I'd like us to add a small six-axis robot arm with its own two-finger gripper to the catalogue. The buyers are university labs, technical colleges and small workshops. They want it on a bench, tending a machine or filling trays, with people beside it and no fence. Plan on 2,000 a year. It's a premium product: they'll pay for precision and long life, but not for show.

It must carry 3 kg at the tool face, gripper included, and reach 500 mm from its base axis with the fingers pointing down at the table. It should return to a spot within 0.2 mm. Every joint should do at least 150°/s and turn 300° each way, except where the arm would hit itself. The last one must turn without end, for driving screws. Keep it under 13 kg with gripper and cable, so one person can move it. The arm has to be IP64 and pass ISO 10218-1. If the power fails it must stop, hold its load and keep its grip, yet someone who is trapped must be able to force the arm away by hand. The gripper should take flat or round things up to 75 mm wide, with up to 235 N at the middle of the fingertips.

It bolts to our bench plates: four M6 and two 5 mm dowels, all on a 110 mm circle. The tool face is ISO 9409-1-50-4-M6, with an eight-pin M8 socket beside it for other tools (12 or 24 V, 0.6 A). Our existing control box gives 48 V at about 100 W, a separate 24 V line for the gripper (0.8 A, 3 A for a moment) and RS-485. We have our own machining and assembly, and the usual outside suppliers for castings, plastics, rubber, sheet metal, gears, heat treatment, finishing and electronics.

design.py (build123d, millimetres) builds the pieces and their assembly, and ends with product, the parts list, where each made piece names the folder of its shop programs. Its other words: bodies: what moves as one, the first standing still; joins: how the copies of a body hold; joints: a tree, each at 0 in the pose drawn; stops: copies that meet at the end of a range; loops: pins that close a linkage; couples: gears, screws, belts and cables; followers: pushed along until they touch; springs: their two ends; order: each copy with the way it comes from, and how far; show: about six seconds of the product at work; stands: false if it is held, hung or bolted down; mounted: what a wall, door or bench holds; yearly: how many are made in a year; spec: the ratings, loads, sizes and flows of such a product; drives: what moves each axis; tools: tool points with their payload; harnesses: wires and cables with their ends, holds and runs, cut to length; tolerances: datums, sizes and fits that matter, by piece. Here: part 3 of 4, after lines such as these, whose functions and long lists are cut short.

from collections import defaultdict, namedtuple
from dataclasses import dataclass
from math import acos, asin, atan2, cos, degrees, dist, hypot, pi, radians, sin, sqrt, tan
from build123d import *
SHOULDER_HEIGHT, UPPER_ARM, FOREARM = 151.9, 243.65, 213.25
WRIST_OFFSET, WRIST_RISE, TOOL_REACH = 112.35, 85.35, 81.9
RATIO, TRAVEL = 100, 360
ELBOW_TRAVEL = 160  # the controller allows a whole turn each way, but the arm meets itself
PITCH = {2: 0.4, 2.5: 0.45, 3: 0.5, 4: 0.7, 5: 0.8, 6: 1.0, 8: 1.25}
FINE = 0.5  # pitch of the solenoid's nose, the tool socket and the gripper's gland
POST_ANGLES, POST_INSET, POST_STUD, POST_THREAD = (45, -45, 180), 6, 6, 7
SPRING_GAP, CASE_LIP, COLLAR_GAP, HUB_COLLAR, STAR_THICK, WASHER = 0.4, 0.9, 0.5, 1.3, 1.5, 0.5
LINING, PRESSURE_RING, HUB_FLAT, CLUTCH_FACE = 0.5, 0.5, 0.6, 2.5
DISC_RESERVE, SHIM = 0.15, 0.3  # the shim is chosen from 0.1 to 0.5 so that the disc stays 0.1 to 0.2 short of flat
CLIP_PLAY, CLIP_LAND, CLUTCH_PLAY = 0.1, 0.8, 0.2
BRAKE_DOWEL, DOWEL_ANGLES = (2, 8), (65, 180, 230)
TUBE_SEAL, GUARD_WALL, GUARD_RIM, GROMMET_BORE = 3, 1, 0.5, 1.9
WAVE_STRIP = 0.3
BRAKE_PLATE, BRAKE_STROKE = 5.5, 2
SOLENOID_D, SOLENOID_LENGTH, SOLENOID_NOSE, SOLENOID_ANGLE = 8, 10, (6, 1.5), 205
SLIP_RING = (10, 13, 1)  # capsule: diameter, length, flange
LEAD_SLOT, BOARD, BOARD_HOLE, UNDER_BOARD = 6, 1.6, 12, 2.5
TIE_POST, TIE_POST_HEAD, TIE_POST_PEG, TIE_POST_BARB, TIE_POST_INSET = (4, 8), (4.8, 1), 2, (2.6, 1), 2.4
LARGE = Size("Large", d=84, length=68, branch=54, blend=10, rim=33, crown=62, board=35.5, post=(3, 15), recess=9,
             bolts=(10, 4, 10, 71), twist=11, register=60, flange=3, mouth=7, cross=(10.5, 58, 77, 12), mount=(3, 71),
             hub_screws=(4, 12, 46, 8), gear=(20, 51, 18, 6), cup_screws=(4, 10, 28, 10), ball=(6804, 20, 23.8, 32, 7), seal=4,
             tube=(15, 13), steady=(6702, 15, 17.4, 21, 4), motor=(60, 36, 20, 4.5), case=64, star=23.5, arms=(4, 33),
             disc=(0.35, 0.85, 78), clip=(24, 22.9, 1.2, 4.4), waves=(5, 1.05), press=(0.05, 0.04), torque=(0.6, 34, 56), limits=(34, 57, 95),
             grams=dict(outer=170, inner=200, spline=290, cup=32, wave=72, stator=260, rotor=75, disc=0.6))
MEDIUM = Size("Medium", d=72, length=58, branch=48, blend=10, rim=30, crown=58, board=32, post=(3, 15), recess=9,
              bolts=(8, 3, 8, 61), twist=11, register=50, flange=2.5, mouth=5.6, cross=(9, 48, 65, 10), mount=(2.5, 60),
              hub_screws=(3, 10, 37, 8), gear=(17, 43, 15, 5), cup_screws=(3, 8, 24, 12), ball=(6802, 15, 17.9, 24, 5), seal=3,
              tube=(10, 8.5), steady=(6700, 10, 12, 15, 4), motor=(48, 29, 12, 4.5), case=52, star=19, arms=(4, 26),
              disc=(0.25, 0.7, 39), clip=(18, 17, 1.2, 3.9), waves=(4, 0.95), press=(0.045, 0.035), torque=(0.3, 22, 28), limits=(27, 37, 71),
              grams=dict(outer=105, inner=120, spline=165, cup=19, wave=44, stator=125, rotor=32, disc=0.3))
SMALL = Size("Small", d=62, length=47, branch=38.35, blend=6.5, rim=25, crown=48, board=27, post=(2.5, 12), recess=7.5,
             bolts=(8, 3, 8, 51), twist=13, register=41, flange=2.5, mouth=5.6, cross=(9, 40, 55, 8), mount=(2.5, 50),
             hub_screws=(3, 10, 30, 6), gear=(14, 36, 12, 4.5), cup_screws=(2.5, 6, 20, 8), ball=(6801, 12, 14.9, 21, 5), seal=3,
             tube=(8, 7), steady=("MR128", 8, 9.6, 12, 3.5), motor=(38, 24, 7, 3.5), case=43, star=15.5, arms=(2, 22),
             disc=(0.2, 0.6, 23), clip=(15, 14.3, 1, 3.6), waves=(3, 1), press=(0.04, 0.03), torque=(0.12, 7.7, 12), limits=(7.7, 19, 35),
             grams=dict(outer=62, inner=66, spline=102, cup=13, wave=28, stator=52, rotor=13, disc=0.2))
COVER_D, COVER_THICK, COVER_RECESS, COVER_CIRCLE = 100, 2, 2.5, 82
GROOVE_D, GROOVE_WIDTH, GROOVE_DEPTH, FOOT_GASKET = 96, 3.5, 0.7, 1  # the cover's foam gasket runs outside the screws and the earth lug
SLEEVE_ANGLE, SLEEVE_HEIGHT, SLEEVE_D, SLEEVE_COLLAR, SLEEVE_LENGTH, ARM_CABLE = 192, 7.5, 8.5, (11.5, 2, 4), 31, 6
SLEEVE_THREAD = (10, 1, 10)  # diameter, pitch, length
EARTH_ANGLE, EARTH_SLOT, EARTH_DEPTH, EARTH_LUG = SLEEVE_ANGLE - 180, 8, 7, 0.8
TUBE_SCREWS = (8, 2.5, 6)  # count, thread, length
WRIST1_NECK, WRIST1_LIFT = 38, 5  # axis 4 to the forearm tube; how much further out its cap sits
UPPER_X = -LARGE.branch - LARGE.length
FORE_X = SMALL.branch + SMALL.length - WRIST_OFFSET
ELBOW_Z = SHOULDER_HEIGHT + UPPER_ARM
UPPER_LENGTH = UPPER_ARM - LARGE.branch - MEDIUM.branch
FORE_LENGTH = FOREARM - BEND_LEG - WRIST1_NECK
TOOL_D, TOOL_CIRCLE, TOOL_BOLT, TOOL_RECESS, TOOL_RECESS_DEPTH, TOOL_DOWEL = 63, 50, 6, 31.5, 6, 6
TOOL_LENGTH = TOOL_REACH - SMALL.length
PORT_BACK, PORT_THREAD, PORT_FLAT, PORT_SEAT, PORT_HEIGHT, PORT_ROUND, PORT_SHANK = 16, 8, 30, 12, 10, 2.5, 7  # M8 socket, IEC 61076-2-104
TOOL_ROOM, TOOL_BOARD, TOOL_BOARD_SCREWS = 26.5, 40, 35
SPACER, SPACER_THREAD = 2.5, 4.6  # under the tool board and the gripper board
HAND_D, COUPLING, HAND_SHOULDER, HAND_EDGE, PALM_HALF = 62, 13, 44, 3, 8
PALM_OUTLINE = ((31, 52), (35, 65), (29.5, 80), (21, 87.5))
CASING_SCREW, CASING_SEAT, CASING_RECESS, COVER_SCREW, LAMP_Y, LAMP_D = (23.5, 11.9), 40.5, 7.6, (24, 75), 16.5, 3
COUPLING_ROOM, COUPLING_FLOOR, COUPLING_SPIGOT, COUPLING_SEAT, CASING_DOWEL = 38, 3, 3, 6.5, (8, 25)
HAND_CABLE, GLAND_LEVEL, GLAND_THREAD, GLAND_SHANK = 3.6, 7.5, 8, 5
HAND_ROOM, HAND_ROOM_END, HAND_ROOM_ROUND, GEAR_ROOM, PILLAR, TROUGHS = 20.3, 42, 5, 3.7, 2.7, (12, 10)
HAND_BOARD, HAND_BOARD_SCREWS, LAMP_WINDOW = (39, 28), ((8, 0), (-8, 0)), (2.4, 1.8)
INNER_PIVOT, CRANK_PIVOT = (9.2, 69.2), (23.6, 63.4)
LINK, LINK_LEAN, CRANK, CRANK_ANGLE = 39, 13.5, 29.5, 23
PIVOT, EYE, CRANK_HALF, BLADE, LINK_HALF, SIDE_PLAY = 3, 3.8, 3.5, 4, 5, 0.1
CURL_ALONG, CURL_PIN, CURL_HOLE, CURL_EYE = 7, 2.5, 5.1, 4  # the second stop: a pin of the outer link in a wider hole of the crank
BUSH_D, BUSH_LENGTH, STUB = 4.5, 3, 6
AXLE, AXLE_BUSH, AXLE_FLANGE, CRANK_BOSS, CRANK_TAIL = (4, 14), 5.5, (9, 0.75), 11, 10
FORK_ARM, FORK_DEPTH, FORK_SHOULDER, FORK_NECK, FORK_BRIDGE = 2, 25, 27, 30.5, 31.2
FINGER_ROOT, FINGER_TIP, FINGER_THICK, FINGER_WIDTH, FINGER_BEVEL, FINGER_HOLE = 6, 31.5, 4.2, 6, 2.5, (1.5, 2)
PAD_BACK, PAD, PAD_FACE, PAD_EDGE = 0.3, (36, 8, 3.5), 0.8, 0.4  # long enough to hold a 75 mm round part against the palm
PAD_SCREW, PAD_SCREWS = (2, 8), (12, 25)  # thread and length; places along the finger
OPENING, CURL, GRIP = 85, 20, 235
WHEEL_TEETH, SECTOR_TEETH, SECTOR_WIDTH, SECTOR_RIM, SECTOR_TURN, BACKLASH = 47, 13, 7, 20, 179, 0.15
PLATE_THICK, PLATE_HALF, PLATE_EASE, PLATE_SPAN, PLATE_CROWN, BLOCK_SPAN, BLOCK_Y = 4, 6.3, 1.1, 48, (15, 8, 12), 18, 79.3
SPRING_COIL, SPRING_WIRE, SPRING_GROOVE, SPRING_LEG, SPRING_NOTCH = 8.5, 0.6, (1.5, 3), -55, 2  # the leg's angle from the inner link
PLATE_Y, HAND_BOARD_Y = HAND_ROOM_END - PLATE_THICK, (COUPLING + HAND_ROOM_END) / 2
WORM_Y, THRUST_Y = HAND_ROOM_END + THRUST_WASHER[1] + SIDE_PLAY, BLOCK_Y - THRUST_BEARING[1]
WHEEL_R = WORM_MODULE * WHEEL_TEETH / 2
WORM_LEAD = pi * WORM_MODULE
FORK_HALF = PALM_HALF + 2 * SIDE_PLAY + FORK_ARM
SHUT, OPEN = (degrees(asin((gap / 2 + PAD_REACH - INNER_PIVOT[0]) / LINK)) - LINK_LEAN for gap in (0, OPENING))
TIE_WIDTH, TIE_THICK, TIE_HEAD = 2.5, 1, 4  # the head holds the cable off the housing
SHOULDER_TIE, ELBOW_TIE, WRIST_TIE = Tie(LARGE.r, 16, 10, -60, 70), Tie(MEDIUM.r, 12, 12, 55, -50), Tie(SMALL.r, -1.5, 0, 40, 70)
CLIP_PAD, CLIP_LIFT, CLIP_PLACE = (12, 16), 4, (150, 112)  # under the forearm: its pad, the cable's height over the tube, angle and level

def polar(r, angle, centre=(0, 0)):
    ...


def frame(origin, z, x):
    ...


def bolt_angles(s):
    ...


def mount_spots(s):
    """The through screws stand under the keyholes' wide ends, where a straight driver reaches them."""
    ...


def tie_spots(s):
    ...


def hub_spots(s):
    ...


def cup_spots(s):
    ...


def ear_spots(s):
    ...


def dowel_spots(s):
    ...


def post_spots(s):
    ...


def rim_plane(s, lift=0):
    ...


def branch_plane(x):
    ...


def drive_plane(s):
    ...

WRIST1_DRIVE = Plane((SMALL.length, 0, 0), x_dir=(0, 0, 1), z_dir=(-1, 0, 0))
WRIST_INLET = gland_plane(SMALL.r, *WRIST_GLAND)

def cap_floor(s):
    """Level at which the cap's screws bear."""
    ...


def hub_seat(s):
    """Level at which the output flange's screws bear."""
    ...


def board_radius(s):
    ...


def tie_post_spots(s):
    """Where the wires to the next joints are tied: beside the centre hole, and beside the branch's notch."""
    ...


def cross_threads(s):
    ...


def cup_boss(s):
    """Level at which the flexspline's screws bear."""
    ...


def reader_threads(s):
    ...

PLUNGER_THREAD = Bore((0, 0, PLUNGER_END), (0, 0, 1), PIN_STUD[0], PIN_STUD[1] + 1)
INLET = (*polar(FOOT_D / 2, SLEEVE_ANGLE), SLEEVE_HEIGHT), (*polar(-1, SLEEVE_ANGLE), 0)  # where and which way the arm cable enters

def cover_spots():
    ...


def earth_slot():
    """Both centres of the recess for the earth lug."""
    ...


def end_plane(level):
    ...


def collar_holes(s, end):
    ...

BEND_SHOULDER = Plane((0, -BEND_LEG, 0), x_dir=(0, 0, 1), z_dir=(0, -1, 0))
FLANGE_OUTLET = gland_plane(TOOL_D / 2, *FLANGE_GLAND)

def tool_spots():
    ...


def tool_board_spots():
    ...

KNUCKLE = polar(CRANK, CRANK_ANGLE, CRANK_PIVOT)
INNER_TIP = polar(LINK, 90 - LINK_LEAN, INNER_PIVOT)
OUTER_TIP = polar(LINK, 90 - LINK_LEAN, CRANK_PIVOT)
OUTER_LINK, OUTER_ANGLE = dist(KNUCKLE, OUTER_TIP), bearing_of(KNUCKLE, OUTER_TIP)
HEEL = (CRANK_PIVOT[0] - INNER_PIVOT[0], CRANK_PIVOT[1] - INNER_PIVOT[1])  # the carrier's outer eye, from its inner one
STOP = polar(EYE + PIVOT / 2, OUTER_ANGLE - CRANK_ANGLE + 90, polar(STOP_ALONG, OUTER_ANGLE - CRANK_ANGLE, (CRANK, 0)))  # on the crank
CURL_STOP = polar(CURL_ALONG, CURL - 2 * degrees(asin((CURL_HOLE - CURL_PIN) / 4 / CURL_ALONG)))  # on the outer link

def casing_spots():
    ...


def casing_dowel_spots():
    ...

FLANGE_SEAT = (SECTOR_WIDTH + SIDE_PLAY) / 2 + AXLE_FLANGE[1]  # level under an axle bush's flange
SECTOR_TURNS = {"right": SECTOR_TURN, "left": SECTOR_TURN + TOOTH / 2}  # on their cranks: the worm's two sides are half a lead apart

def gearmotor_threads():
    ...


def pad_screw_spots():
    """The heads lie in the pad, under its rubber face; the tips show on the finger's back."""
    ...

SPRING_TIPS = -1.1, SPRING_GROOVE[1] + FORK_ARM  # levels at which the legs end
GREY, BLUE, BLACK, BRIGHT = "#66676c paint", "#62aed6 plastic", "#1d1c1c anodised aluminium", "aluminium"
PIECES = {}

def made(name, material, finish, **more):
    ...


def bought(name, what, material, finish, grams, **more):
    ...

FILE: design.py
def thread(male, d, start, end, pitch=None):
    return {"male": male, "d": d, "pitch": pitch or PITCH[d], "from": tuple(start), "to": tuple(end)}


def threads_of(bores):
    return [thread(False, b.d, b.at, Vector(b.at) + Vector(b.into) * b.depth) for b in bores]


for s in (LARGE, MEDIUM, SMALL):
    n, g = s.name, s.grams
    made(f"{n} housing", "aluminium A356", GREY)
    made(f"{n} cap", "ABS", BLUE)
    made(f"{n} gasket", "foam", "black rubber")  # closed-cell EPDM
    made(f"{n} band", "rubber NBR", "black rubber")
    made(f"{n} slide ring", "PTFE", "#d8d8d4 plastic")
    made(f"{n} output flange", "aluminium 7075-T6", BRIGHT)
    made(f"{n} wire tube", "stainless steel 304", "stainless steel")
    made(f"{n} wire guard", "acetal (POM)", "white plastic")
    made(f"{n} bearing plate", "aluminium 6061-T6", BRIGHT)
    made(f"{n} motor case", "aluminium 6061-T6", BRIGHT)
    made(f"{n} motor shaft", "alloy steel 42CrMo4", "steel")
    made(f"{n} brake hub", "stainless steel 303", "stainless steel")
    made(f"{n} brake star", "spring steel", "blackened steel")  # hardened and tempered strip; its cut edges are tempered at 300 C before tumbling
    made(f"{n} pressure ring", "stainless spring steel 301", "stainless steel")
    made(f"{n} brake plate", "aluminium 7075-T6", BRIGHT)
    made(f"{n} drive board", "FR4", "green plastic")
    cross = f"sealed crossed roller bearing {s.tube[0] + 5}x{s.cross[2]}x{s.cross[3]}, with mounting holes to order"
    bought(f"{n} cross roller outer", cross, "steel", "steel", g["outer"])
    bought(f"{n} cross roller inner", cross, "steel", "steel", g["inner"], threads=threads_of(cross_threads(s)))
    for part, key in (("circular spline", "spline"), ("flexspline", "cup"), ("wave generator", "wave")):
        bought(f"{n} {part}", f"strain wave gear set, short cup, size {s.gear[0]}, {RATIO}:1, {s.limits[0]} N m mean, {s.limits[1]} peak, {s.limits[2]} momentary, flanges to order", "steel", "steel", g[key])
    for part, finish in (("stator", "copper"), ("rotor", "blackened steel")):
        bought(f"{n} {part}", f"frameless servo motor {s.motor[0]}x{s.motor[2]}, 48 V, {s.torque[0]} N m", "steel", finish, g[part])
    for part in ("inner", "outer"):
        PIECES[f"{n} bearing {part}"] = {"bought": f"BEARING {s.ball[0]}"}
        bought(f"{n} tube bearing {part}", f"sealed ball bearing {s.steady[0]}, {s.steady[1]}x{s.steady[3]}x{s.steady[4]}", "steel", "steel", s.steady[1] / 10)
    bought(f"{n} tube seal", f"lip seal {s.tube[0]}x{s.steady[3]}x{TUBE_SEAL} NBR", "rubber NBR", "black rubber", 1)
    bought(f"{n} circlip", f"circlip {s.hub}x{s.clip[2]}, DIN 471", "spring steel", "blackened steel", round(0.003 * s.hub ** 2, 1), flexible=True)
    bought(f"{n} shaft seal", f"lip seal {s.shaft}x{s.shaft + 6}x{s.seal} NBR", "rubber NBR", "black rubber", 1)
    bought(f"{n} preload spring", f"wave spring washer for a {s.ball[3]} mm bore, {s.waves[0]} waves, {WAVE_STRIP} thick, {s.waves[1]} high", "spring steel", "blackened steel", 0.3, flexible=True)
    bought(f"{n} brake spring", f"disc spring {s.clutch:g}x{s.hub + CLUTCH_PLAY}x{s.disc[0]}, {s.disc[2]} N", "spring steel", "blackened steel", g["disc"], flexible=True)
    bought(f"{n} friction washer", f"dry friction lining washer {s.hub + CLUTCH_PLAY}x{s.clutch:g}x{LINING}, resin-bonded aramid, friction 0.35 to 0.45", "phenolic laminate", "#5a4630 plastic", 0.15)
    bought(f"{n} brake shim", f"hard shim washer {s.hub + CLUTCH_PLAY}x{s.clutch:g}x{SHIM}, from a set of 0.1 to 0.5", "spring steel", "steel", 0.4)
    bought(f"{n} motor encoder ring", f"incremental magnetic encoder ring {s.hub + 6} mm", "steel", "blackened steel", 5)
    bought(f"{n} output encoder ring", f"absolute magnetic encoder ring {s.hub - 0.5} mm", "steel", "blackened steel", 2)
    bought(f"{n} encoder reader", f"dual magnetic encoder readhead for a {s.hub + 6} mm ring, 5 V, SPI at 3.3 V levels", "FR4", "green plastic", 3, threads=threads_of(reader_threads(s)))
for m, length in {s.post for s in (LARGE, SMALL)}:
    bought(f"Post M{m}", f"hexagon standoff M{m}x{length}, male and female", "brass", "nickel", 2,
           threads=[thread(True, m, (0, 0, 0), (0, 0, -POST_STUD)), thread(False, m, (0, 0, length), (0, 0, length - POST_THREAD))])
for m, length in (s.bolts[1:3] for s in (LARGE, SMALL)):
    bought(f"Hex bolt M{m}x{length}", f"hexagon bolt M{m}x{length}, class 10.9, with captive washer", "steel", "zinc steel", round(0.03 * m ** 3, 1),
           threads=[thread(True, m, (0, 0, 0), (0, 0, WASHER - length))])
made("Brake pin", "case-hardening steel 16MnCr5", "steel")
made("Brake bush", "bearing steel 100Cr6", "steel")
for part, grams in (("Brake solenoid", 3.3), ("Solenoid plunger", 0.5)):
    bought(part, "tubular pull solenoid 8x10 with conical pole, return spring of 0.18 to 0.26 N and tapped plunger, 25 ohm, 12 V at 15% duty, 1 W for good", "steel", "zinc steel", grams)
PIECES["Brake solenoid"]["threads"] = [thread(True, SOLENOID_NOSE[0], (0, 0, 0), (0, 0, -SOLENOID_NOSE[1]), FINE)]
PIECES["Solenoid plunger"]["threads"] = threads_of([PLUNGER_THREAD])
bought("Tie post", "snap-in nylon post 4x8 with a head, for a 2 mm hole", "PA6", "white plastic", 0.1)
bought("Loom grommet", "slit silicone grommet for a 6.5 mm hole and a 2 mm bundle", "silicone", "black rubber", 0.1)
bought("Spring pin", "coiled spring pin {}x{}, ISO 8750".format(*BRAKE_DOWEL), "spring steel", "blackened steel", 0.15)
for part in ("Slip ring body", "Slip ring rotor"):
    bought(part, "capsule slip ring, 8 ways, 240 V 2 A", "PBT-GF30", "black plastic", 2)
made("Foot", "aluminium A356", BRIGHT)  # all castings are heat treated to T6 before they are machined
made("Foot gasket", "foam", "black rubber")  # closed-cell EPDM
made("Foot cover", "aluminium 5052-H32", BRIGHT)
made("Elbow bend", "aluminium A356", GREY)
made("Wrist 1 housing", "aluminium A356", GREY)
made("Wrist 2 housing", "aluminium A356", GREY)
for n in ("Upper tube", "Forearm tube", "Tool flange", "Bearing block"):
    made(n, "aluminium 6061-T6", BRIGHT)
for n in ("Medium tube band", "Small tube band"):
    made(n, "rubber NBR", "black rubber")
for n in ("Tool board", "Gripper board"):
    made(n, "FR4", "green plastic")
for n in ("Gripper coupling", "Upper casing", "Lower casing"):
    made(n, "aluminium 6061-T6", BLACK)
for n in ("Crank", "Outer link", "Inner link"):
    made(n, "aluminium 7075-T6", BLACK)
made("Fingertip carrier", "alloy steel 42CrMo4", "blackened steel")  # cut from quenched and tempered bar
made("Worm", "case-hardening steel 16MnCr5", "steel")
for n in ("Right sector", "Left sector"):  # bedded in on their worm, washed, and packed with worm gear grease
    made(n, "phosphor bronze", "bronze")
made("Gear plate", "aluminium 7075-T6", BRIGHT)
made("Finger pad", "aluminium 6061-T6", "#e4e3dc anodised aluminium")
for n in ("Pad face", "Palm pad"):
    made(n, "silicone", "#ecebe4 plastic")
bought("Cable sleeve", "strain relief cable gland M10x1 with bend protector, for 6 mm cable", "PA6", "black plastic", 3,
       threads=[thread(True, SLEEVE_THREAD[0], (0, 0, 0), (0, 0, -SLEEVE_THREAD[2]), SLEEVE_THREAD[1])])
bought("Tool socket", "M8 panel socket, 8 pins, with leads and dust cap", "brass", "chrome", 7, threads=[thread(True, PORT_THREAD, (0, 0, 0), (0, 0, -PORT_SHANK), FINE)])
bought("Gripper gland", "miniature cable gland M8 for 3 to 4 mm cable", "PA6", "black plastic", 1, threads=[thread(True, GLAND_THREAD, (0, 0, 0), (0, 0, -GLAND_SHANK), FINE)])
for n in ("Shoulder tie", "Elbow tie", "Wrist tie"):
    bought(n, f"double-loop nylon cable tie {TIE_WIDTH} mm, {n.split()[0].lower()}", "PA6", "#cfc9cc plastic", 0.5, flexible=True)
bought("Cable clip", "self-adhesive nylon cable clip on acrylic foam, for 3.6 mm cable", "PA6", "#cfc9cc plastic", 0.4, flexible=True)
for part, grams in (("Gearmotor", 98), ("Gearmotor shaft", 4)):
    bought(part, "flat brushless DC gear motor 26 mm with built-in controller and 22 mm planetary head 20:1, 24 V, 290 rpm, 0.4 N m at 0.8 A, peak 1.6 N m at 3 A", "steel", "steel", grams)
PIECES["Gearmotor"]["threads"] = threads_of(gearmotor_threads())
for part in ("shaft", "housing"):
    bought(f"Thrust bearing {part} ring", "thrust ball bearing F6-12M, 6x12x4.5", "steel", "steel", 1)
bought("Thrust washer", "PTFE-lined steel thrust washer 6.2x11x1", "steel", "zinc steel", 0.5)
bought("Worm bush", "PTFE-lined steel bush 6x8x4", "steel", "zinc steel", 0.7)
bought("Axle bush", "flanged PTFE-lined steel bush 4x5.5x3", "steel", "zinc steel", 0.5)
bought("Pivot bush", "PTFE-lined steel bush 3x4.5x3", "steel", "blackened steel", 0.2)
bought("Fork bush", "PTFE-lined steel bush 3x4.5x2", "steel", "zinc steel", 0.1)
bought("Board spacer", f"nylon spacer 2.2x4.5x{SPACER}", "PA6", "white plastic", 0.1)
for n in ("Right-hand", "Left-hand"):  # wound up by 42 degrees with the fingers shut
    bought(f"{n} finger spring", f"{n.lower()} torsion spring {SPRING_WIRE}x{SPRING_COIL}, 4 coils, axial legs", "spring steel", "zinc steel", 0.3, flexible=True)
bought("Light pipe", "light pipe 3x11", "PC", "#4a6cf0 plastic", 0.1)


# ================================================================ where each copy stands, what holds it, and how it gets there
PLACES, BODIES = defaultdict(list), defaultdict(list)
JOINS, JOINTS, COUPLES, STOPS, LOOPS, SPRINGS, FOLLOWERS, DRIVES, ORDER = ([] for _ in range(9))


def put(piece, body, *places):
    """Adds copies of a piece to a body, and gives their names."""
    names = [f"{piece}-{len(PLACES[piece]) + k + 1}" for k in range(len(places))]
    PLACES[piece] += places
    BODIES[body] += names
    return names


def fasten(kind, m, length, body, *places):
    """Cap screws are of class 12.9. All but the caps' button screws go in with medium thread locker, which isn't listed as a join."""
    standard = {"Cap screw": "ISO4762", "Button screw": "ISO7380", "Sunk screw": "ISO10642"}[kind]
    PIECES[f"{kind} M{m}x{length}"] = {"bought": f"{standard} M{m}x{length}", "finish": "blackened steel" if kind == "Cap screw" else "stainless steel"}
    return put(f"{kind} M{m}x{length}", body, *places)


def dowel(d, length, body, middle):
    bought(f"Pin {d}x{length}", f"hardened dowel pin {d}x{length}, ISO 8734", "steel", "steel", round(0.0062 * d * d * length, 1))
    return put(f"Pin {d}x{length}", body, middle * Pos(0, 0, -length / 2))


def join(how, *pairs):
    JOINS.extend([a[0], b[0], how] for a, b in pairs)


def bushes(piece, seat, body, *places):
    """Bushes, pressed into a copy."""
    names = put(piece, body, *places)
    join("press", *[([name], seat) for name in names])
    return names


def point(at, *local):
    return tuple((at * Pos(*local)).position)


def way(at, *local):
    return tuple((at * Pos(*local)).position - at.position)


def step(names, direction, travel=120, **more):
    return {"put": names, "from": direction, "travel": travel, **more}


def group(name, first, *steps):
    ORDER.append({"group": name, "steps": [{"put": first}, *steps]})
    return ["@" + name]


def hinge(name, on, moves, at, axis, **more):
    JOINTS.append({"name": name, "type": "hinge", "on": on, "moves": moves, "at": at, "axis": axis, **more})


OVER = Rot(180, 0, 0)
Joint = namedtuple("Joint", "name size shell drive lift case out pose speed")  # shell, drive: frames; case, out: bodies


def barrel_joint(name, s, shell, case, out, pose, speed):
    return Joint(name, s, shell, shell * drive_plane(s).location, 0, case, out, pose, speed)


WRIST1_SHELL = frame((FORE_X, -FOREARM, ELBOW_Z), (0, -1, 0), (-1, 0, 0))
BASE_POSE = 360 - SLEEVE_ANGLE  # at the middle of its travel the shoulder points away from the arm cable
ARM = BASE, SHOULDER, ELBOW, WRIST1, WRIST2, WRIST3 = (
    barrel_joint("base", LARGE, frame((0, 0, SHOULDER_HEIGHT), (0, 0, 1), (-1, 0, 0)), "turret", "foot", BASE_POSE, 180),
    barrel_joint("shoulder", LARGE, frame((UPPER_X, 0, SHOULDER_HEIGHT), (-1, 0, 0), (0, 0, 1)), "upper arm", "turret", -90, 180),
    barrel_joint("elbow", MEDIUM, frame((UPPER_X, 0, ELBOW_Z), (-1, 0, 0), (0, 0, -1)), "upper arm", "forearm", -90, 180),
    Joint("wrist 1", SMALL, WRIST1_SHELL, WRIST1_SHELL * WRIST1_DRIVE.location, WRIST1_LIFT, "forearm", "link 4", -180, 360),
    barrel_joint("wrist 2", SMALL, frame((-WRIST_OFFSET, -FOREARM, ELBOW_Z), (0, 0, -1), (1, 0, 0)), "link 4", "link 5", 90, 360),
    barrel_joint("wrist 3", SMALL, frame((-WRIST_OFFSET, -FOREARM, ELBOW_Z + WRIST_RISE), (0, 1, 0), (0, 0, -1)), "link 5", "tool", 0, 360))
UPPER_AT = SHOULDER.shell * branch_plane(LARGE.branch).location
BEND_AT = Pos(FORE_X, 0, ELBOW_Z)
FORE_AT = BEND_AT * BEND_SHOULDER.location
TOOL_AT = frame(WRIST3.drive.position, (0, -1, 0), (1, 0, 0))
FACE_AT = TOOL_AT * Pos(0, 0, TOOL_LENGTH)
HAND_AT = frame(FACE_AT.position, (0, 0, 1), (-1, 0, 0))
WRIST_INLET_AT, FLANGE_OUTLET_AT = WRIST2.shell * WRIST_INLET.location, TOOL_AT * FLANGE_OUTLET.location
ELECTRICS, LAST_STEPS = {}, []


def fit_motor(j):
    """Case, stator, rotor, bearings, wave generator and brake, built up as one."""
    s, at, spin = j.size, j.drive, f"{j.name} rotor"
    front, back = way(at, 0, 0, -1), way(at, 0, 0, 1)
    own = lambda piece, body, level=0, turn=0: put(f"{s.name} {piece}", body, at * Pos(0, 0, level) * Rot(0, 0, turn))
    case, stator, plate, seal = (own(p, j.case) for p in ("motor case", "stator", "bearing plate", "shaft seal"))
    shaft, rotor, wave, hub, ring = (own(p, spin) for p in ("motor shaft", "rotor", "wave generator", "brake hub", "motor encoder ring"))
    inners, outers = ([own(f"bearing {p}", body, z) for z in (s.z_front, s.z_rear)] for p, body in (("inner", spin), ("outer", j.case)))
    star = own("brake star", f"{j.name} brake star", s.z_star, SOLENOID_ANGLE + 180 / s.arms[0])
    linings, catch = [own("friction washer", spin, z) for z in (s.z_collar, s.z_star + STAR_THICK)], own("brake plate", j.case, s.z_brake)
    guide = at * Pos(*polar(s.star, SOLENOID_ANGLE), s.z_brake)
    seat, bolt = guide * Pos(0, 0, BRAKE_PLATE), f"{j.name} brake pin"
    solenoid, plunger, pin = put("Brake solenoid", j.case, seat), put("Solenoid plunger", bolt, seat), put("Brake pin", bolt, guide)
    lip, clip = own("tube seal", spin), own("circlip", spin, s.z_clip)
    steady = own("tube bearing outer", spin, s.z_steady) + own("tube bearing inner", j.out, s.z_steady)
    dowels = put("Spring pin", j.case, *[at * Pos(*p, s.z_brake - BRAKE_DOWEL[1] / 2) for p in dowel_spots(s)])
    join("glue", (stator, case), (rotor, shaft), (ring, hub))
    join("press", (seal, plate), (wave, shaft), (lip, wave), (hub, shaft), (steady, hub), *[(inner, shaft) for inner in inners], *[([d], case) for d in dowels])
    join("snap", (clip, hub))
    hinge(spin, j.case, spin, point(at, 0, 0, s.z_stack), back)
    hinge(f"{j.name} brake clutch", spin, f"{j.name} brake star", point(at, 0, 0, s.z_star), back, holds_by=linings[1] + star)
    # Drawn under power. The coil holds the pin clear; without power the solenoid's own spring holds it between the star's arms
    JOINTS.append({"name": f"{j.name} brake", "type": "slide", "on": j.case, "moves": bolt, "at": point(seat, 0, 0, 0), "axis": front,
                   "range": [0, BRAKE_STROKE], "holds_by": solenoid + plunger})
    ELECTRICS[j.name] = {"stator": stator[0], "solenoid": solenoid[0]}
    spindle = group(f"{j.name} spindle", shaft, step(rotor, back), step(inners[0] + outers[0], front), step(inners[1] + outers[1], back))
    closure = group(f"{j.name} plate", plate, step(seal, front))
    latch = group(f"{j.name} solenoid", solenoid + plunger, step(pin, front))
    brake = group(f"{j.name} catch", catch, step(bushes("Brake bush", catch, j.case, guide), front), step(latch, back))
    clutch = linings[0], star, linings[1], own("pressure ring", spin, s.z_brake), own("brake shim", spin, s.z_shim), own("brake spring", spin, s.z_disc), clip
    motor = group(f"{j.name} motor", case, step(dowels, back), step(stator, front), step(own("preload spring", j.case, s.z_hub), front), step(spindle, front),
                  step(closure, front), step(wave, front), step(lip, front), *[step(names, back) for names in (hub, steady, *clutch, ring, brake)])
    DRIVES.append({"joint": j.name, "by": stator + rotor, "rated": s.torque[1], "peak": s.torque[2], "speed": j.speed, "brake": True})
    return motor, wave


def fit_drive(j):
    """Gear, output bearing, flange and encoders on the motor: the cartridge."""
    s, at = j.size, j.drive
    front, back = way(at, 0, 0, -1), way(at, 0, 0, 1)
    own = lambda piece, body: put(f"{s.name} {piece}", body, at)
    inner, cup, flange, tube, ring = (own(p, j.out) for p in ("cross roller inner", "flexspline", "output flange", "wire tube", "output encoder ring"))
    outer, spline, reader = (own(p, j.case) for p in ("cross roller outer", "circular spline", "encoder reader"))
    motor, wave = fit_motor(j)
    join("press", (tube, flange))
    join("glue", (ring, tube))  # flush with the tube's end; its run-out is mapped against the motor's encoder on the test bench
    COUPLES.append({"follows": f"{j.name} rotor", "drive": j.name, "ratio": RATIO if s is LARGE else -RATIO, "between": wave + cup, "unit": True})
    ELECTRICS[j.name]["reader"] = reader[0]
    gear = group(f"{j.name} gear", inner + outer, step(cup, back),
                 step(fasten("Cap screw", *s.cup_screws[:2], j.out, *[at * Pos(*p, cup_boss(s)) for p in cup_spots(s)]), back), step(spline, back))
    output = group(f"{j.name} output", flange, step(tube, back))
    steps = [step(gear, front),
             step(fasten("Cap screw", s.mount[0], s.mount_length - 5, j.case, *[at * Pos(*p, s.cross[0]) * OVER for p in tie_spots(s)]), front),
             step(output, front),
             step(fasten("Cap screw", *s.hub_screws[:2], j.out, *[at * Pos(*p, hub_seat(s)) * OVER for p in hub_spots(s)]), front),
             step(ring, back), step(reader, back),
             step(fasten("Cap screw", 2, 14, j.case, *[at * Pos(*p, s.z_reader) for p in ear_spots(s)]), back)]
    if j is WRIST3:
        capsule, contact = put("Slip ring body", j.case, at), put("Slip ring rotor", j.out, at)
        join("glue", (contact, tube))
        steps += [step(capsule + contact, back), step(fasten("Cap screw", 2, 3, j.case, *[at * Pos(b.at) * Pos(0, 0, SLIP_RING[2]) for b in reader_threads(s)]), back)]
    else:
        guard = own("wire guard", j.case)
        join("press", (guard, reader))
        steps.append(step(guard, back))
        if j is WRIST1:
            steps.append(step(bushes("Loom grommet", guard, j.case, at), back))
    return group(f"{j.name} drive", motor, *steps)


def fit_gland(at, body):
    return step(put("Gripper gland", body, at), way(at, 0, 0, 1), 20)


def fit_joint(j):
    """The cartridge and the board in their housing. Cap and band wait until the arm is wired."""
    s, top = j.size, j.shell * Pos(0, 0, j.lift)
    front, above = way(j.drive, 0, 0, -1), way(top, 0, 0, 1)
    travel = ELBOW_TRAVEL if j is ELBOW else TRAVEL
    limits = {} if j is WRIST3 else {"range": [-travel - j.pose, travel - j.pose]}
    hinge(j.name, *((j.out, j.case) if s is LARGE else (j.case, j.out)), point(j.drive, 0, 0, s.cross[0] + s.cross[3] / 2), way(j.drive, 0, 0, 1), **limits)
    drive = fit_drive(j)
    housing = put(f"{j.name.capitalize() if j in (WRIST1, WRIST2) else s.name} housing", j.case, j.shell)
    inlet = [fit_gland(WRIST_INLET_AT, j.case)] if j is WRIST2 else []
    slide, board = put(f"{s.name} slide ring", j.case, j.drive), put(f"{s.name} drive board", j.case, top * Pos(0, 0, s.board))
    stand = lambda angle, level: top * Rot(0, 0, angle) * Pos(s.post_r, 0, level)
    spacer = put(f"Post M{s.post[0]}", j.case, stand(POST_ANGLES[2], s.board - s.post[1]))
    posts = put(f"Post M{s.post[0]}", j.case, *[stand(a, s.board + BOARD) for a in POST_ANGLES])
    ways = ["tube"] if j is WRIST1 else ["branch"] if j is WRIST3 else ["tube", "branch"]
    pegs = put("Tie post", j.case, *[top * Pos(*tie_post_spots(s)[w], s.board + BOARD) for w in ways])
    join("snap", *[([peg], board) for peg in pegs])
    ELECTRICS[j.name].update(zip(ways, pegs), board=board[0])
    LAST_STEPS.extend([step(put(f"{s.name} gasket", j.case, top * rim_plane(s).location), above, 50), step(put(f"{s.name} cap", j.case, top), above, 50),
                       step(fasten("Button screw", s.post[0], 8, j.case, *[top * Pos(*p, cap_floor(s)) for p in post_spots(s)]), above, 30)])
    stretch_band(f"{s.name} band", j.out, j.drive, [f"{s.name} output flange-{len(PLACES[f'{s.name} output flange'])}"])
    screws = fasten("Cap screw", s.mount[0], s.mount_length, j.case, *[j.drive * Pos(*p, s.cross[0]) * OVER for p in mount_spots(s)])
    return group(f"{j.name} joint", housing, *inlet, step(slide, front), step(drive, front), step(screws, front), step(spacer, above), step(board, above), step(pegs, above), step(posts, above))


def stretch_band(piece, body, at, seat):
    band = put(piece, body, at)
    join("press", (band, seat))  # stretched on by hand, and pulled aside to reach the screws
    LAST_STEPS.append({"put": band, "in_place": "opened"})


def keyhole_bolts(s, at, body):
    """The bolts of a coupling, started in their threads before the keyholes go over them; a torque spanner sets M4 to 3 N m and M3 to 1.5."""
    places = [at * Rot(0, 0, a) * Pos(s.bolts[3] / 2, 0, s.flange + WASHER) for a in bolt_angles(s)]
    return step(put(f"Hex bolt M{s.bolts[1]}x{s.bolts[2]}", body, *places), way(at, 0, 0, 1), 30)


def bayonet(names, s, at, side):
    """Pushed home and twisted; side is 1 if what comes has the keyholes, -1 if it has the bolts."""
    return step(names, way(at, 0, 0, side), 30, turn={"at": point(at, 0, 0, 0), "axis": way(at, 0, 0, 1), "angle": -side * s.twist})


def tube_screws(s, at, end, body):
    """One step for each of the radial screws at a tube's end."""
    seats = [at * Plane(b.at, z_dir=-Vector(b.into)).location for b in collar_holes(s, end)]
    return [step(fasten("Sunk screw", *TUBE_SCREWS[1:], body, seat), way(seat, 0, 0, 1), 8) for seat in seats]


def fit_foot():
    foot = put("Foot", "foot", Location())
    sleeve_at = frame(INLET[0], -Vector(INLET[1]), (0, 0, 1)) * Rot(0, 0, 30)
    gland, cover_at = put("Cable sleeve", "foot", sleeve_at), Pos(0, 0, COVER_RECESS - COVER_THICK)
    earth = fasten("Cap screw", 3, 6, "foot", Pos(*earth_slot()[1], EARTH_DEPTH - EARTH_LUG) * OVER)
    gasket = put("Foot gasket", "foot", Pos(0, 0, COVER_RECESS + GROOVE_DEPTH - FOOT_GASKET))
    ORDER.extend([{"put": foot}, step(gland, way(sleeve_at, 0, 0, 1), 30), keyhole_bolts(LARGE, BASE.drive, "foot")])
    LAST_STEPS.extend([step(earth, (0, 0, -1), 20), step(gasket, (0, 0, -1), 20), step(put("Foot cover", "foot", cover_at), (0, 0, -1), 20),
                       step(fasten("Sunk screw", 2.5, 6, "foot", *[cover_at * Pos(p) * OVER for p in cover_spots()]), (0, 0, -1), 20)])


def fit_upper_arm():
    tube = put("Upper tube", "upper arm", UPPER_AT)
    stretch_band("Large band", "upper arm", UPPER_AT, tube)
    stretch_band("Medium tube band", "upper arm", UPPER_AT * end_plane(UPPER_LENGTH).location, tube)
    join("glue", (tube, ["Medium housing-1"]))  # retaining compound fills each spigot's play
    return group("upper link", tube, step(fit_joint(ELBOW), (0, 0, 1), 30), *tube_screws(MEDIUM, UPPER_AT, end_plane(UPPER_LENGTH), "upper arm"))


def fit_forearm():
    tube, ends = put("Forearm tube", "forearm", FORE_AT), (Plane.XY, end_plane(FORE_LENGTH))
    for end in ends:
        stretch_band("Small tube band", "forearm", FORE_AT * end.location, tube)
    join("glue", (tube, ["Elbow bend-1"]), (tube, ["Wrist 1 housing-1"]))
    return group("lower link", tube, step(put("Elbow bend", "forearm", BEND_AT), (0, 1, 0), 30), *tube_screws(SMALL, FORE_AT, ends[0], "forearm"),
                 step(fit_joint(WRIST1), (0, -1, 0), 30), *tube_screws(SMALL, FORE_AT, ends[1], "forearm"), keyhole_bolts(MEDIUM, ELBOW.drive, "forearm"))


TOOL_BOARD_AT = TOOL_AT * Pos(0, 0, TOOL_ROOM - SPACER) * Rot(0, 180, 0)
PORT_AT = TOOL_AT * frame((0, PORT_FLAT, TOOL_LENGTH - PORT_BACK), (0, 1, 0), (0, 0, 1))


def fit_board(piece, at, spots):
    """The steps that screw a small board down on its spacers."""
    above = way(at, 0, 0, 1)
    return [step(put("Board spacer", "tool", *[at * Pos(*p, -SPACER) for p in spots]), above, 50), step(put(piece, "tool", at), above, 50),
            step(fasten("Cap screw", 2, 8, "tool", *[at * Pos(*p, BOARD) for p in spots]), above, 50)]


def fit_tool_flange():
    return group("tool end", put("Tool flange", "tool", TOOL_AT), *fit_board("Tool board", TOOL_BOARD_AT, tool_board_spots()),
                 step(put("Tool socket", "tool", PORT_AT), (0, 0, 1), 30), fit_gland(FLANGE_OUTLET_AT, "tool"), keyhole_bolts(SMALL, WRIST3.drive, "tool"))


def along(y):
    """A frame in the gripper whose z runs forward along the worm."""
    return HAND_AT * frame((0, y, 0), (0, 1, 0), (1, 0, 0))


FINGERS = {"right": HAND_AT, "left": HAND_AT * Rot(0, 180, 0)}

ABOVE, AHEAD, BEHIND = (0, 0, 1), (0, -1, 0), (0, 1, 0)


def fit_hand_drive():
    """Gearmotor, worm and its bearings, with their two plates."""
    plate, block = put("Gear plate", "tool", along(PLATE_Y)), put("Bearing block", "tool", along(BLOCK_Y))
    tooth = CRANK_PIVOT[1] - WHEEL_R * radians(CRANK_ANGLE + SECTOR_TURN - 180)  # where a tooth of the right sector meets the worm's pitch line
    in_mesh = Rot(0, 0, -360 * tooth / WORM_LEAD)
    motor, output = put("Gearmotor", "tool", along(PLATE_Y)), put("Gearmotor shaft", "worm", along(PLATE_Y) * in_mesh)
    worm = put("Worm", "worm", along(0) * in_mesh)
    thrust = put("Thrust bearing shaft ring", "worm", along(THRUST_Y)) + put("Thrust bearing housing ring", "tool", along(THRUST_Y))
    hinge("worm", "tool", "worm", point(HAND_AT, 0, CRANK_PIVOT[1], 0), AHEAD)
    COUPLES.extend([{"follows": "worm", "drive": "right finger", "ratio": -WHEEL_TEETH, "between": worm + ["Right sector-1"]},
                    {"follows": "left finger", "drive": "worm", "ratio": -1 / WHEEL_TEETH, "between": ["Left sector-1"] + worm}])
    # Both fingers together, through 47:1 at 28%. A grip of 235 N takes 18.3 N m: 490 N on each sector, 110 MPa at a tooth's root,
    # 400 to 530 MPa on the bronze flanks, 980 N on the thrust bearing, and 1.4 N m at 2.6 A from the gearmotor, which is then switched off.
    # There is no brake: the worm locks itself
    DRIVES.append({"joint": "right finger", "by": motor + output, "rated": 5.2, "peak": 21, "speed": 37, "brake": True})
    screws = fasten("Sunk screw", 2, 8, "tool", *[along(HAND_ROOM_END) * Pos(b.at) for b in gearmotor_threads()])
    nose = group("worm's bearing", block, step(bushes("Worm bush", block, "tool", along(BLOCK_Y + PLATE_THICK / 2)), AHEAD))
    return group("gripper drive", plate, step(motor + output, BEHIND),
                 *[step(names, AHEAD) for names in (screws, put("Thrust washer", "tool", along(HAND_ROOM_END)), worm, thrust, nose)])


def fit_finger(side, halves):
    """Gives the crank, which goes between the casing's halves, and the steps that hang the links on it. halves: the one on the finger's own +z side first."""
    at = FINGERS[side]
    up, down, inward = way(at, 0, 0, 1), way(at, 0, 0, -1), way(at, -1, 0, 0)
    crank_body, outer_body, inner_body, tip_body = (f"{side} {p}" for p in ("crank", "outer link", "inner link", "fingertip"))
    crank_at, root_at, tip_at = at * Pos(CRANK_PIVOT) * Rot(0, 0, CRANK_ANGLE), at * Pos(INNER_PIVOT) * Rot(0, 0, 90 - LINK_LEAN), at * Pos(INNER_TIP)
    crank, sector = put("Crank", crank_body, crank_at), put(f"{side.title()} sector", crank_body, crank_at * Rot(0, 0, SECTOR_TURNS[side]))
    axle, stop = dowel(*AXLE, crank_body, crank_at), dowel(PIVOT, 10, crank_body, crank_at * Pos(STOP))
    driver = dowel(PIVOT, STUB, crank_body, crank_at * Pos(-CRANK_TAIL, 0, (STUB - SECTOR_WIDTH) / 2))
    outer_at = at * Pos(KNUCKLE) * Rot(0, 0, OUTER_ANGLE)
    outer, inner, curl = put("Outer link", outer_body, outer_at), put("Inner link", inner_body, root_at), dowel(CURL_PIN, 10, outer_body, outer_at * Pos(CURL_STOP))
    knuckle, heel = (dowel(PIVOT, 10, outer_body, at * Pos(p)) for p in (KNUCKLE, OUTER_TIP))
    toe = dowel(PIVOT, 10, inner_body, tip_at)
    pad_at = tip_at * frame((-PAD_BACK - PAD[2], FINGER_ROOT + PAD[0] / 2, 0), (1, 0, 0), (0, 1, 0))
    carrier, pad, face = put("Fingertip carrier", tip_body, tip_at), put("Finger pad", tip_body, pad_at), put("Pad face", tip_body, pad_at * Pos(0, 0, -PAD_FACE))
    # Each spring's free leg is held back with a hook while the fork slides on, and is let into its notch once the stub pins are in.
    springs, eyes, stubs = [], [], []
    for hand, turn, half in zip(("Left", "Right"), (0, 180), halves):
        arm_at = root_at * Rot(0, 0, SPRING_LEG) * Rot(turn, 0, 0)
        seat, outward = arm_at * Pos(0, 0, PALM_HALF - SPRING_GROOVE[1]), way(arm_at, 0, 0, 1)
        spring, stub = put(f"{hand}-hand finger spring", "tool", seat), dowel(PIVOT, STUB, "tool", arm_at * Pos(0, 0, FORK_HALF - STUB / 2))
        tips = [point(seat, SPRING_COIL / 2, 0, z) for z in SPRING_TIPS]
        SPRINGS.append({"copy": spring[0], "from": ["tool", tips[0]], "to": [inner_body, tips[1]]})
        join("press", (stub, half))
        springs.append(step(spring, outward, 20))
        eyes.append(step(bushes("Fork bush", inner, inner_body, arm_at * Pos(0, 0, FORK_HALF - FORK_ARM / 2)), outward, 20))
        stubs.append(step(stub, outward, 20))
    join("press", (axle, crank), (axle, sector), (driver, crank), (driver, sector), (stop, crank), (knuckle, outer), (heel, outer), (curl, outer), (toe, inner))
    join("glue", (face, pad))
    hinge(f"{side} finger", "tool", crank_body, point(at, CRANK_PIVOT), down, range=[SHUT, OPEN])
    hinge(f"{side} knuckle", crank_body, outer_body, point(at, KNUCKLE), down, range=[0, CURL])  # wide open, the fingertip meets its inner link sooner
    hinge(f"{side} heel", outer_body, tip_body, point(at, OUTER_TIP), down)
    hinge(f"{side} root", "tool", inner_body, point(at, INNER_PIVOT), down)
    LOOPS.append({"between": [inner_body, tip_body], "at": point(at, INNER_TIP), "axis": down})
    STOPS.extend([{"joint": f"{side} knuckle", "at": 0, "between": outer + stop}, {"joint": f"{side} knuckle", "at": CURL, "between": curl + crank}])
    FOLLOWERS.append({"joint": f"{side} knuckle", "between": outer + stop, "toward": -1})
    screws = fasten("Sunk screw", *PAD_SCREW, tip_body, *[tip_at * frame(head, (-1, 0, 0), (0, 1, 0)) for head in pad_screw_spots()])
    tip = group(f"{side} tip", carrier, step(bushes("Pivot bush", carrier, tip_body, tip_at, tip_at * Pos(HEEL)), up, 20),
                step(pad, inward, 20), step(screws, inward, 20), step(face, inward, 20))
    arm = group(f"{side} bushed crank", crank, step(bushes("Pivot bush", crank, crank_body, at * Pos(KNUCKLE)), up, 20))
    lever = group(f"{side} lever", sector, step(arm, up, 20), step(axle + stop + driver, up, 30))
    return lever, [*springs, step(group(f"{side} fork", inner, *eyes), way(root_at, 1, 0, 0), 40), *stubs,
                   step(outer, way(crank_at, 1, 0, 0), 40), step(knuckle + curl, up, 20), step(tip, AHEAD, 30), step(heel + toe, up, 20)]


HAND_BOARD_AT = HAND_AT * Pos(0, HAND_BOARD_Y, HAND_ROOM - SPACER) * Rot(0, 180, 0)
GLAND_AT = FACE_AT * frame((HAND_D / 2, 0, GLAND_LEVEL), (1, 0, 0), (0, 0, 1))


def fit_half(name, at, *more):
    """A half of the casing with the cranks' bushes."""
    half = put(f"{name.title()} casing", "tool", at)
    seats = [at * Pos(x * CRANK_PIVOT[0], CRANK_PIVOT[1], FLANGE_SEAT) for x in (1, -1)]
    return half, group(f"{name} half", half, step(bushes("Axle bush", half, "tool", *seats), way(at, 0, 0, -1), 20), *more)


def fit_gripper():
    """The gripper is built and tried as a unit with its board; two dowels find its place on the coupling."""
    coupling, locator = put("Gripper coupling", "tool", FACE_AT), dowel(TOOL_DOWEL, 10, "tool", FACE_AT * Pos(0, TOOL_CIRCLE / 2, 0))
    dowels = [dowel(PIVOT, 10, "tool", FACE_AT * Pos(*p, COUPLING)) for p in casing_dowel_spots()]
    upper, upper_half = fit_half("upper", FINGERS["right"], *fit_board("Gripper board", HAND_BOARD_AT, HAND_BOARD_SCREWS))
    lower, lower_half = fit_half("lower", FINGERS["left"])
    lamp = put("Light pipe", "tool", HAND_AT * Pos(0, LAMP_Y, HAND_ROOM))
    palm = put("Palm pad", "tool", along(PALM_OUTLINE[-1][1]))
    join("press", *[(pin, coupling) for pin in (locator, *dowels)])
    join("glue", (palm, upper), (lamp, upper))
    levers, linkages = zip(fit_finger("right", (upper, lower)), fit_finger("left", (lower, upper)))
    covers = fasten("Sunk screw", 2.5, 16, "tool", *[HAND_AT * Pos(x * COVER_SCREW[0], COVER_SCREW[1], PALM_HALF) for x in (1, -1)])
    gearing = group("gripper gearing", fit_hand_drive(), *[step(lever, way(at, 1, 0, 0), 30) for lever, at in zip(levers, FINGERS.values())])
    hand = group("gripper", lower_half, step(gearing, ABOVE, 40), step(upper_half, ABOVE, 40), step(covers + lamp, ABOVE, 30),
                 step(palm, AHEAD, 20), *linkages[0], *linkages[1])
    mount = group("gripper mount", coupling, step(locator, BEHIND, 20), step(sum(dowels, []), AHEAD, 20), fit_gland(GLAND_AT, "tool"))
    ORDER.extend(step(names, AHEAD, 60) for names in (
        mount, fasten("Cap screw", TOOL_BOLT, 16, "tool", *[FACE_AT * Pos(*p, COUPLING_SEAT) for p in tool_spots()]),
        hand, fasten("Cap screw", 4, 35, "tool", *[FACE_AT * Pos(*p, CASING_SEAT) for p in casing_spots()])))


TIES = [(piece, tie, j.drive * Pos(0, 0, tie.level + tie.r * tan(radians(tie.lean))), body, housing) for piece, tie, j, body, housing in (
    ("Wrist tie", WRIST_TIE, WRIST1, "link 4", "Wrist 2 housing-1"), ("Elbow tie", ELBOW_TIE, ELBOW, "upper arm", "Medium housing-1"),
    ("Shoulder tie", SHOULDER_TIE, SHOULDER, "upper arm", "Large housing-2"))]
CLIP_AT = FORE_AT * Rot(0, 0, CLIP_PLACE[0]) * Pos(0, 0, CLIP_PLACE[1])

fit_foot()
ORDER.append(bayonet(fit_joint(BASE), LARGE, BASE.drive, 1))
ORDER.append(keyhole_bolts(LARGE, SHOULDER.drive, "turret"))
ORDER.append(bayonet(fit_joint(SHOULDER), LARGE, SHOULDER.drive, 1))
ORDER.append(keyhole_bolts(LARGE, UPPER_AT, "upper arm"))
ORDER.append(bayonet(fit_upper_arm(), LARGE, UPPER_AT, 1))
ORDER.append(bayonet(fit_forearm(), MEDIUM, ELBOW.drive, -1))
for before, j in ((WRIST1, WRIST2), (WRIST2, WRIST3)):
    ORDER.append(bayonet(group(f"{j.name} with bolts", fit_joint(j), keyhole_bolts(SMALL, before.drive, j.case)), SMALL, before.drive, -1))
ORDER.append(bayonet(fit_tool_flange(), SMALL, WRIST3.drive, -1))
ORDER.extend(LAST_STEPS)
fit_gripper()
for piece, tie, at, body, housing in TIES:
    strap = put(piece, body, at)
    join("tie", (strap, [housing]))
    ORDER.append({"put": strap, "in_place": "tied"})
CLIP = put("Cable clip", "forearm", CLIP_AT)
join("glue", (CLIP, ["Forearm tube-1"]))
ORDER.append(step(CLIP, way(CLIP_AT, 1, 0, 0), 20))


# ================================================================ wiring
# Rails
#   48 V, 2.1 A for good and 6 A at the peak, from the control box through the arm cable, then from board to board on red and black pairs.
#     The box's earth comes to a screw of its own in the foot. Each fuse is no larger than the wires and plugs behind it bear:
#       box 6.3 A: 0.5 mm2 and AWG20 (6.7 A), JST VH (10 A), to the base;
#       base and shoulder 5 A: AWG22 (5 A), Micro-Fit (5 A) and JST VH, to shoulder and elbow;
#       elbow 3 A: AWG24 (3.8 A), JST XH (3 A), to wrist 1;
#       each wrist 2 A: AWG26 (2.5 A), JST XH and PH, and the slip ring (2 A).
#     A board's supply inlet and its outlet are plugs of different series, so they can't be swapped.
#     Each bridge has its DC link: 200, 100 or 47 uF of electrolytics beside its ceramics. The box charges these through a resistor before its contactors close.
#     Every board's suppressor diode stands off 58 V; converters, transistors and capacitors on the rail are 100 V parts.
#   12 V, 0.2 A for good and 0.55 A while a brake lifts, on each drive board, from a converter that its second processor permits: gate drivers and brake solenoid.
#   5 V 0.15 A on each drive board, from a second converter: encoder reader (90 mA), and the 3.3 V regulator, which loses 0.1 W.
#   3.3 V 60 mA on each board: processors and RS-485.
#   12 or 24 V, 0.6 A on the tool board, from its converter: the tool socket. It starts at 12 V, and the board's processor raises it.
#   24 V, 0.8 A for good and 3 A for the moment of a grip, from a slow 2 A fuse in the control box: outside cable, DF11 pairs (2 A), slip ring (2 A), gripper board and gear motor.
# Loads
#   Each joint's motor: the three-phase bridge of its board, J5, 5.5 A (large), 2.7 A (medium) or 2 A (small) at the peak.
#   Each brake solenoid: a low-side switch on its board, J6. It pulls in on the full 12 V for 50 ms (0.48 A), and is then held at a third of the duty (0.16 A).
#   Both encoders of a joint: SPI, J7, read by both processors.
#   Tool board: through the slip ring of wrist 3. Gripper motor: its own controller, from J2 of the gripper board.
# Stop
#   The stop button and its two contactors are in the control box. The drives slow the arm first; then the contactors cut the 48 V.
#   The braking resistor and its chopper lie on the arm's side of the contactors, so they hold the bus under 54 V with these open too.
#   On a stop, on a supply outside 38 to 56 V, or if a board's two processors disagree, the second takes the 12 V away: the bridge is dead and the brake pin drops.
#   At each start the motor nudges the star against the pin, and the encoder must see it stop within a quarter turn (half a turn in the wrists): a pin that is stuck up locks the joint out.
BUS_NETS, BUS_COLOURS = ("+48V", "GND", "A", "B"), ("red", "black", "white", "orange")
BUS_AMPS = (2.1, 1.6, 1.1, 0.8, 0.6, 0.5, 0.35)  # into each joint in turn, and into the tool
FUSES, GAUGES = {LARGE: 5, MEDIUM: 3, SMALL: 2}, {LARGE: 22, MEDIUM: 24, SMALL: 26}  # of the power pair that leaves a board
HAND_NETS, HAND_COLOURS = ("+24V", "GND", "A", "B"), ("red", "black", "white", "green")
ENCODER_NETS = ("+5V", "GND", "SCK", "MISO", "CS_MOTOR", "CS_OUTPUT")
PORT_NETS = ("AI2", "AI3", "DI1", "DI0", "+24V", "DO1", "DO0", "GND")
GEARMOTOR_NETS = ("+24V", "RETURN", "PWM", "DIR", "TACHO")
CORE_COLOURS = ("white", "brown", "green", "yellow", "grey", "pink", "blue", "red")  # DIN 47100
LEAD_COLOURS = ("red", "black", "yellow", "green", "blue", "white")
TOOL_PLUGS, HAND_PLUGS = ((0, -14), (0, 8)), ((14.2, -5), (-14.2, 0))
HARNESSES = []


def plug_spots(s):
    """Middle and turn of a drive board's plugs: power in and out, data in and out, motor, brake, encoders."""
    r = board_radius(s)
    tube, branch = ((-0.48 * r, 0), (-0.4 * r, -9)), ((r - 14, -2), (r - 12, -10.5))
    inlet, outlet = (tube, branch) if s is LARGE else (branch, tube)
    return {"J1": (inlet[0], 90), "J2": (outlet[0], 90), "J3": (inlet[1], 90), "J4": (outlet[1], 90), "J5": ((2, 0.48 * r), 90),
            "J6": (polar(r - 9, -122), 0), "J7": (polar(r - 6.5, 158), 90)}


def over(j, x, y, height):
    """A point above a drive board."""
    return point(j.shell, x, y, j.lift + j.size.board + BOARD + height)


def arch(j, ref, hole):
    """From a plug over to a notch or the centre hole, and down through it."""
    heavy = j.size is LARGE or (j is ELBOW and ref == "J1")
    (x, y), high = plug_spots(j.size)[ref][0], 10 if ref in ("J3", "J4", "J6", "J7") else 19.5 if heavy else 13.5
    return [over(j, 0.6 * x + 0.4 * hole[0], 0.6 * y + 0.4 * hole[1], high), over(j, *hole, 4), over(j, *hole, -3)]


def tied_spot(j, through):
    """Where a loom passes its tie post. At wrist 1 both looms take the centre hole, side by side on the same side of its post."""
    post, angle = ("tube", 115 if through == "tube" else 65) if j is WRIST1 else (through, 90 if through == "tube" else 0)
    return post, polar(TIE_POST[0] / 2 + 1.4, angle, tie_post_spots(j.size)[post])


def tie_on(j, through, **more):
    post, spot = tied_spot(j, through)
    return {"tie": ELECTRICS[j.name][post], "at": over(j, *spot, TIE_POST[1] / 2), "along": way(j.shell, 0, 0, 1), **more}


def to_tie(j, ref, through):
    """Free length and way from a plug to its tie."""
    post, spot = tied_spot(j, through)
    return [TAILS[j.size][post][ref in ("J3", "J4")], arch(j, ref, spot)[0]]


def way_down(j, through):
    """From a tie through the joint's wire tube, or into its branch. At wrist 1 both ways lead round the drive: to its grommet, and to the forearm."""
    spot = tied_spot(j, through)[1]
    if j is WRIST1:
        round_drive = {"tube": ((-2, -3.5, 31.5), (-8, 0, 26), (-17, 4.5, 21.5), (-24, 5.5, 13), (-26, 2.5, 5), (-23, 0.5, 1)),
                       "branch": ((1.4, -4.5, 31), (0, -10, 23), (-3, -20, 14), (-6, -24, 0), (-5, -19, -17), (-4, -8, -30), (-2, 0, -48))}
        return [point(j.shell, *p) for p in round_drive[through]]
    if through == "tube":
        return [point(j.drive, 0, 0, z) for z in (j.size.z_track, 0)]
    return [over(j, spot[0] + 1, spot[1], -3)]


def coil(j):
    """A loose turn round the axis of the joint that is bolted to this housing's branch, from its wire tube outward."""
    s, grown = j.size, j.size.r / SMALL.r
    return [point(j.shell, s.branch - grown * depth, grown * y, grown * z) for depth, y, z in COIL]


def socket_on(j, ref, **more):
    return {"board": ELECTRICS[j.name]["board"], "ref": ref, **more}


def lead(copy, at, place, out, row, pitch=1):
    return {"on": copy, "by": "lead", "at": point(at, *place), "out": way(at, *out), "row": way(at, *row), "pitch": pitch}


def inline_plug(pair, side, mate, **more):
    """A half of a plug pair, as it is stowed along the x axis of its frame."""
    series, body, at = pair
    return {"by": series, "body": body, "mates": mate, "at": point(at, 0, 0, 0), "out": way(at, side, 0, 0), "row": way(at, 0, 1, 0), **more}


def wires(a, b, nets, gauge, colours, amps, first=(1, 1)):
    return [[net, f"{a}.{first[0] + k}", f"{b}.{first[1] + k}", f"AWG{gauge} PTFE flex {colour}", amps] for k, (net, colour) in enumerate(zip(nets, colours))]


def harness(name, after, a, b, length, points, *wire, **cover):
    HARNESSES.append({"name": name, "after": after, "ends": {"a": a, "b": b}, "runs": [{"via": ["a", length, *points, "b"], **cover}], "wires": wires("a", "b", *wire)})


# free lengths: the loom from the joint before, where it crosses the seam, then the leads of motor, brake and encoders
CUTS = {"base": (300, 88, 50, 72), "shoulder": (254, 88, 50, 72), "elbow": (240, 82, 45, 62),
        "wrist 1": (398, 45, 75, 70), "wrist 2": (175, 69, 38, 52), "wrist 3": (162, 69, 38, 52)}
# of power and data from a tie to their plugs
TAILS = {LARGE: {"tube": (33, 26), "branch": (28, 20)}, MEDIUM: {"tube": (28, 24), "branch": (27, 20)}, SMALL: {"tube": (26, 24), "branch": (22, 20)}}
# and of the bend that lies still behind wrist 1's drive
BEND_CUT = 60
# how far a jacket reaches in behind the face of its gland: in the tool, and in wrist 2
JACKET, WRIST_JACKET = 12.5, 6
# a service coil in a small branch: depth under its face, and place across it
COIL = ((1, -2, -1), (8, -2, 1.5), (12.5, 1.5, 4), (14.5, 7, 4), (13, 12, 1), (9, 13.5, -4.5), (5.5, 10, -10), (4, 3, -13), (4, -5, -12),
        (5.5, -11, -6.5), (9.5, -13, 2), (12.5, -10.5, 12))
THREADED = {"fitted_in_place": True, "keyed": "by its length"}
SEAMS = "@shoulder joint", "@upper link", "@lower link", "@wrist 2 with bolts", "@wrist 3 with bolts"
LOOM_HOLDS = {"wrist 2": {"grommet": {"by": "Loom grommet-1", "at": point(WRIST1.drive, 0, 0, SMALL.z_reader - 1), "along": way(WRIST1.drive, 0, 0, 1)}}}
LOOM_RUNS = {
    "shoulder": [["near", CUTS["shoulder"][0], *way_down(BASE, "branch"), *coil(BASE)[::-1], *way_down(SHOULDER, "tube")[::-1], "far"]],
    "elbow": [{"via": ["near", CUTS["elbow"][0], *way_down(SHOULDER, "branch"), point(UPPER_AT, 12, 2, -16), *[point(UPPER_AT, 0, 0, z) for z in (10, UPPER_LENGTH - 10)],
                       point(UPPER_AT, 11, -2, UPPER_LENGTH + 16), *way_down(ELBOW, "branch"), "far"], "cover": "twisted"}],
    "wrist 1": [["near", CUTS["wrist 1"][0], *way_down(ELBOW, "tube"), point(BEND_AT, -10, -10, 0), point(FORE_AT, 0, 0, 10), *way_down(WRIST1, "branch")[::-1], "far"]],
    "wrist 2": [{"via": ["near", BEND_CUT, *way_down(WRIST1, "tube"), "grommet"], "cover": "sleeve"},
                ["grommet", CUTS["wrist 2"][0], point(WRIST1.drive, 0, 0, 0), *coil(WRIST2), *way_down(WRIST2, "branch"), "far"]],
    "wrist 3": [["near", CUTS["wrist 3"][0], *way_down(WRIST2, "tube"), *coil(WRIST3), *way_down(WRIST3, "branch"), "far"]]}

# Across a joint the fine-stranded wires lie loose, not laid up, inside the steel tube and the housings, which screen them. Where it turns 360 degrees
# each way, a service coil round the axis shares the twist and keeps all pull off the ties: 2200 degrees a metre at the wrists, 1400 at the large joints.
# Each loom is threaded and tied in one joint on the bench. Its other end goes through the next seam while that is open,
# and is coiled, tied and plugged with the axis at the middle of its travel.
for before, j, seam, amps in zip(ARM, ARM[1:], SEAMS, BUS_AMPS[1:]):
    out, into = "branch" if before.size is LARGE else "tube", "tube" if j.size is LARGE else "branch"
    bench = before if before.size is SMALL else j
    near, far = ({"after": ELECTRICS[bench.name]["tube"] if joint is bench else seam} for joint in (before, j))
    HARNESSES.append({
        "name": f"{j.name} loom", "after": "Loom grommet-1" if j is WRIST2 else ELECTRICS[bench.name]["tube"],
        "ends": {"power out": socket_on(before, "J2", **THREADED, **near), "data out": socket_on(before, "J4", **THREADED, **near),
                 "power in": socket_on(j, "J1", **THREADED, **far), "data in": socket_on(j, "J3", **THREADED, **far)},
        "holds": {"near": tie_on(before, out, **near), "far": tie_on(j, into, **far), **LOOM_HOLDS.get(j.name, {})},
        "runs": [*LOOM_RUNS[j.name],
                 ["power out", *to_tie(before, "J2", out), "near"], ["data out", *to_tie(before, "J4", out), "near"],
                 ["power in", *to_tie(j, "J1", into), "far"], ["data in", *to_tie(j, "J3", into), "far"]],
        "wires": wires("power out", "power in", ("FUSED>+48V", "GND"), GAUGES[before.size], BUS_COLOURS, amps)
        + wires("data out", "data in", BUS_NETS[2:], 28, BUS_COLOURS[2:], 0.05)})

# The gripper's line: control box, outside cable as far as wrist 2, that joint's hollow shaft, four ways of wrist 3's slip ring, the loop from the tool flange
# to the coupling, pigtail. So no slack cable hangs beside the spinning tool.
# Its plug pairs lie under the caps of both wrists, in the tool flange and under the gearhead
WRIST2_PAIR = "DF11 2x2", "link 4", WRIST2.shell * Pos(-8, 12, SMALL.board + 9) * Rot(0, 0, 90)
WRIST3_PAIR = "DF11 2x2", "link 5", WRIST3.shell * Pos(13.5, 6, SMALL.board + 7.5)
FLANGE_PAIR, HAND_PAIR = ("DF11 2x2", "tool", TOOL_AT * Pos(2, -4, 13)), ("Micro-Fit 2x2", "tool", FACE_AT * Pos(0, -15.7, 19))
HAND_WIRES, WRIST_LOOM = (HAND_NETS, 26, HAND_COLOURS, 0.8), HARNESSES[-1]
WRIST_LOOM["ends"] |= {"gripper out": inline_plug(WRIST2_PAIR, -1, "gripper cable.plug", fitted_in_place=True),
                       "gripper in": inline_plug(WRIST3_PAIR, 1, "gripper brushes.b", fitted_in_place=True, after=SEAMS[-1])}
WRIST_LOOM["runs"] += [["gripper out", 24, over(WRIST2, -4, 0, 11), "near"], ["gripper in", 24, over(WRIST3, 22, 0, 11), "far"]]
WRIST_LOOM["wires"] += wires("gripper out", "gripper in", *HAND_WIRES)[:2] + wires("gripper out", "gripper in", HAND_NETS[2:], 28, HAND_COLOURS[2:], 0.05, (3, 3))
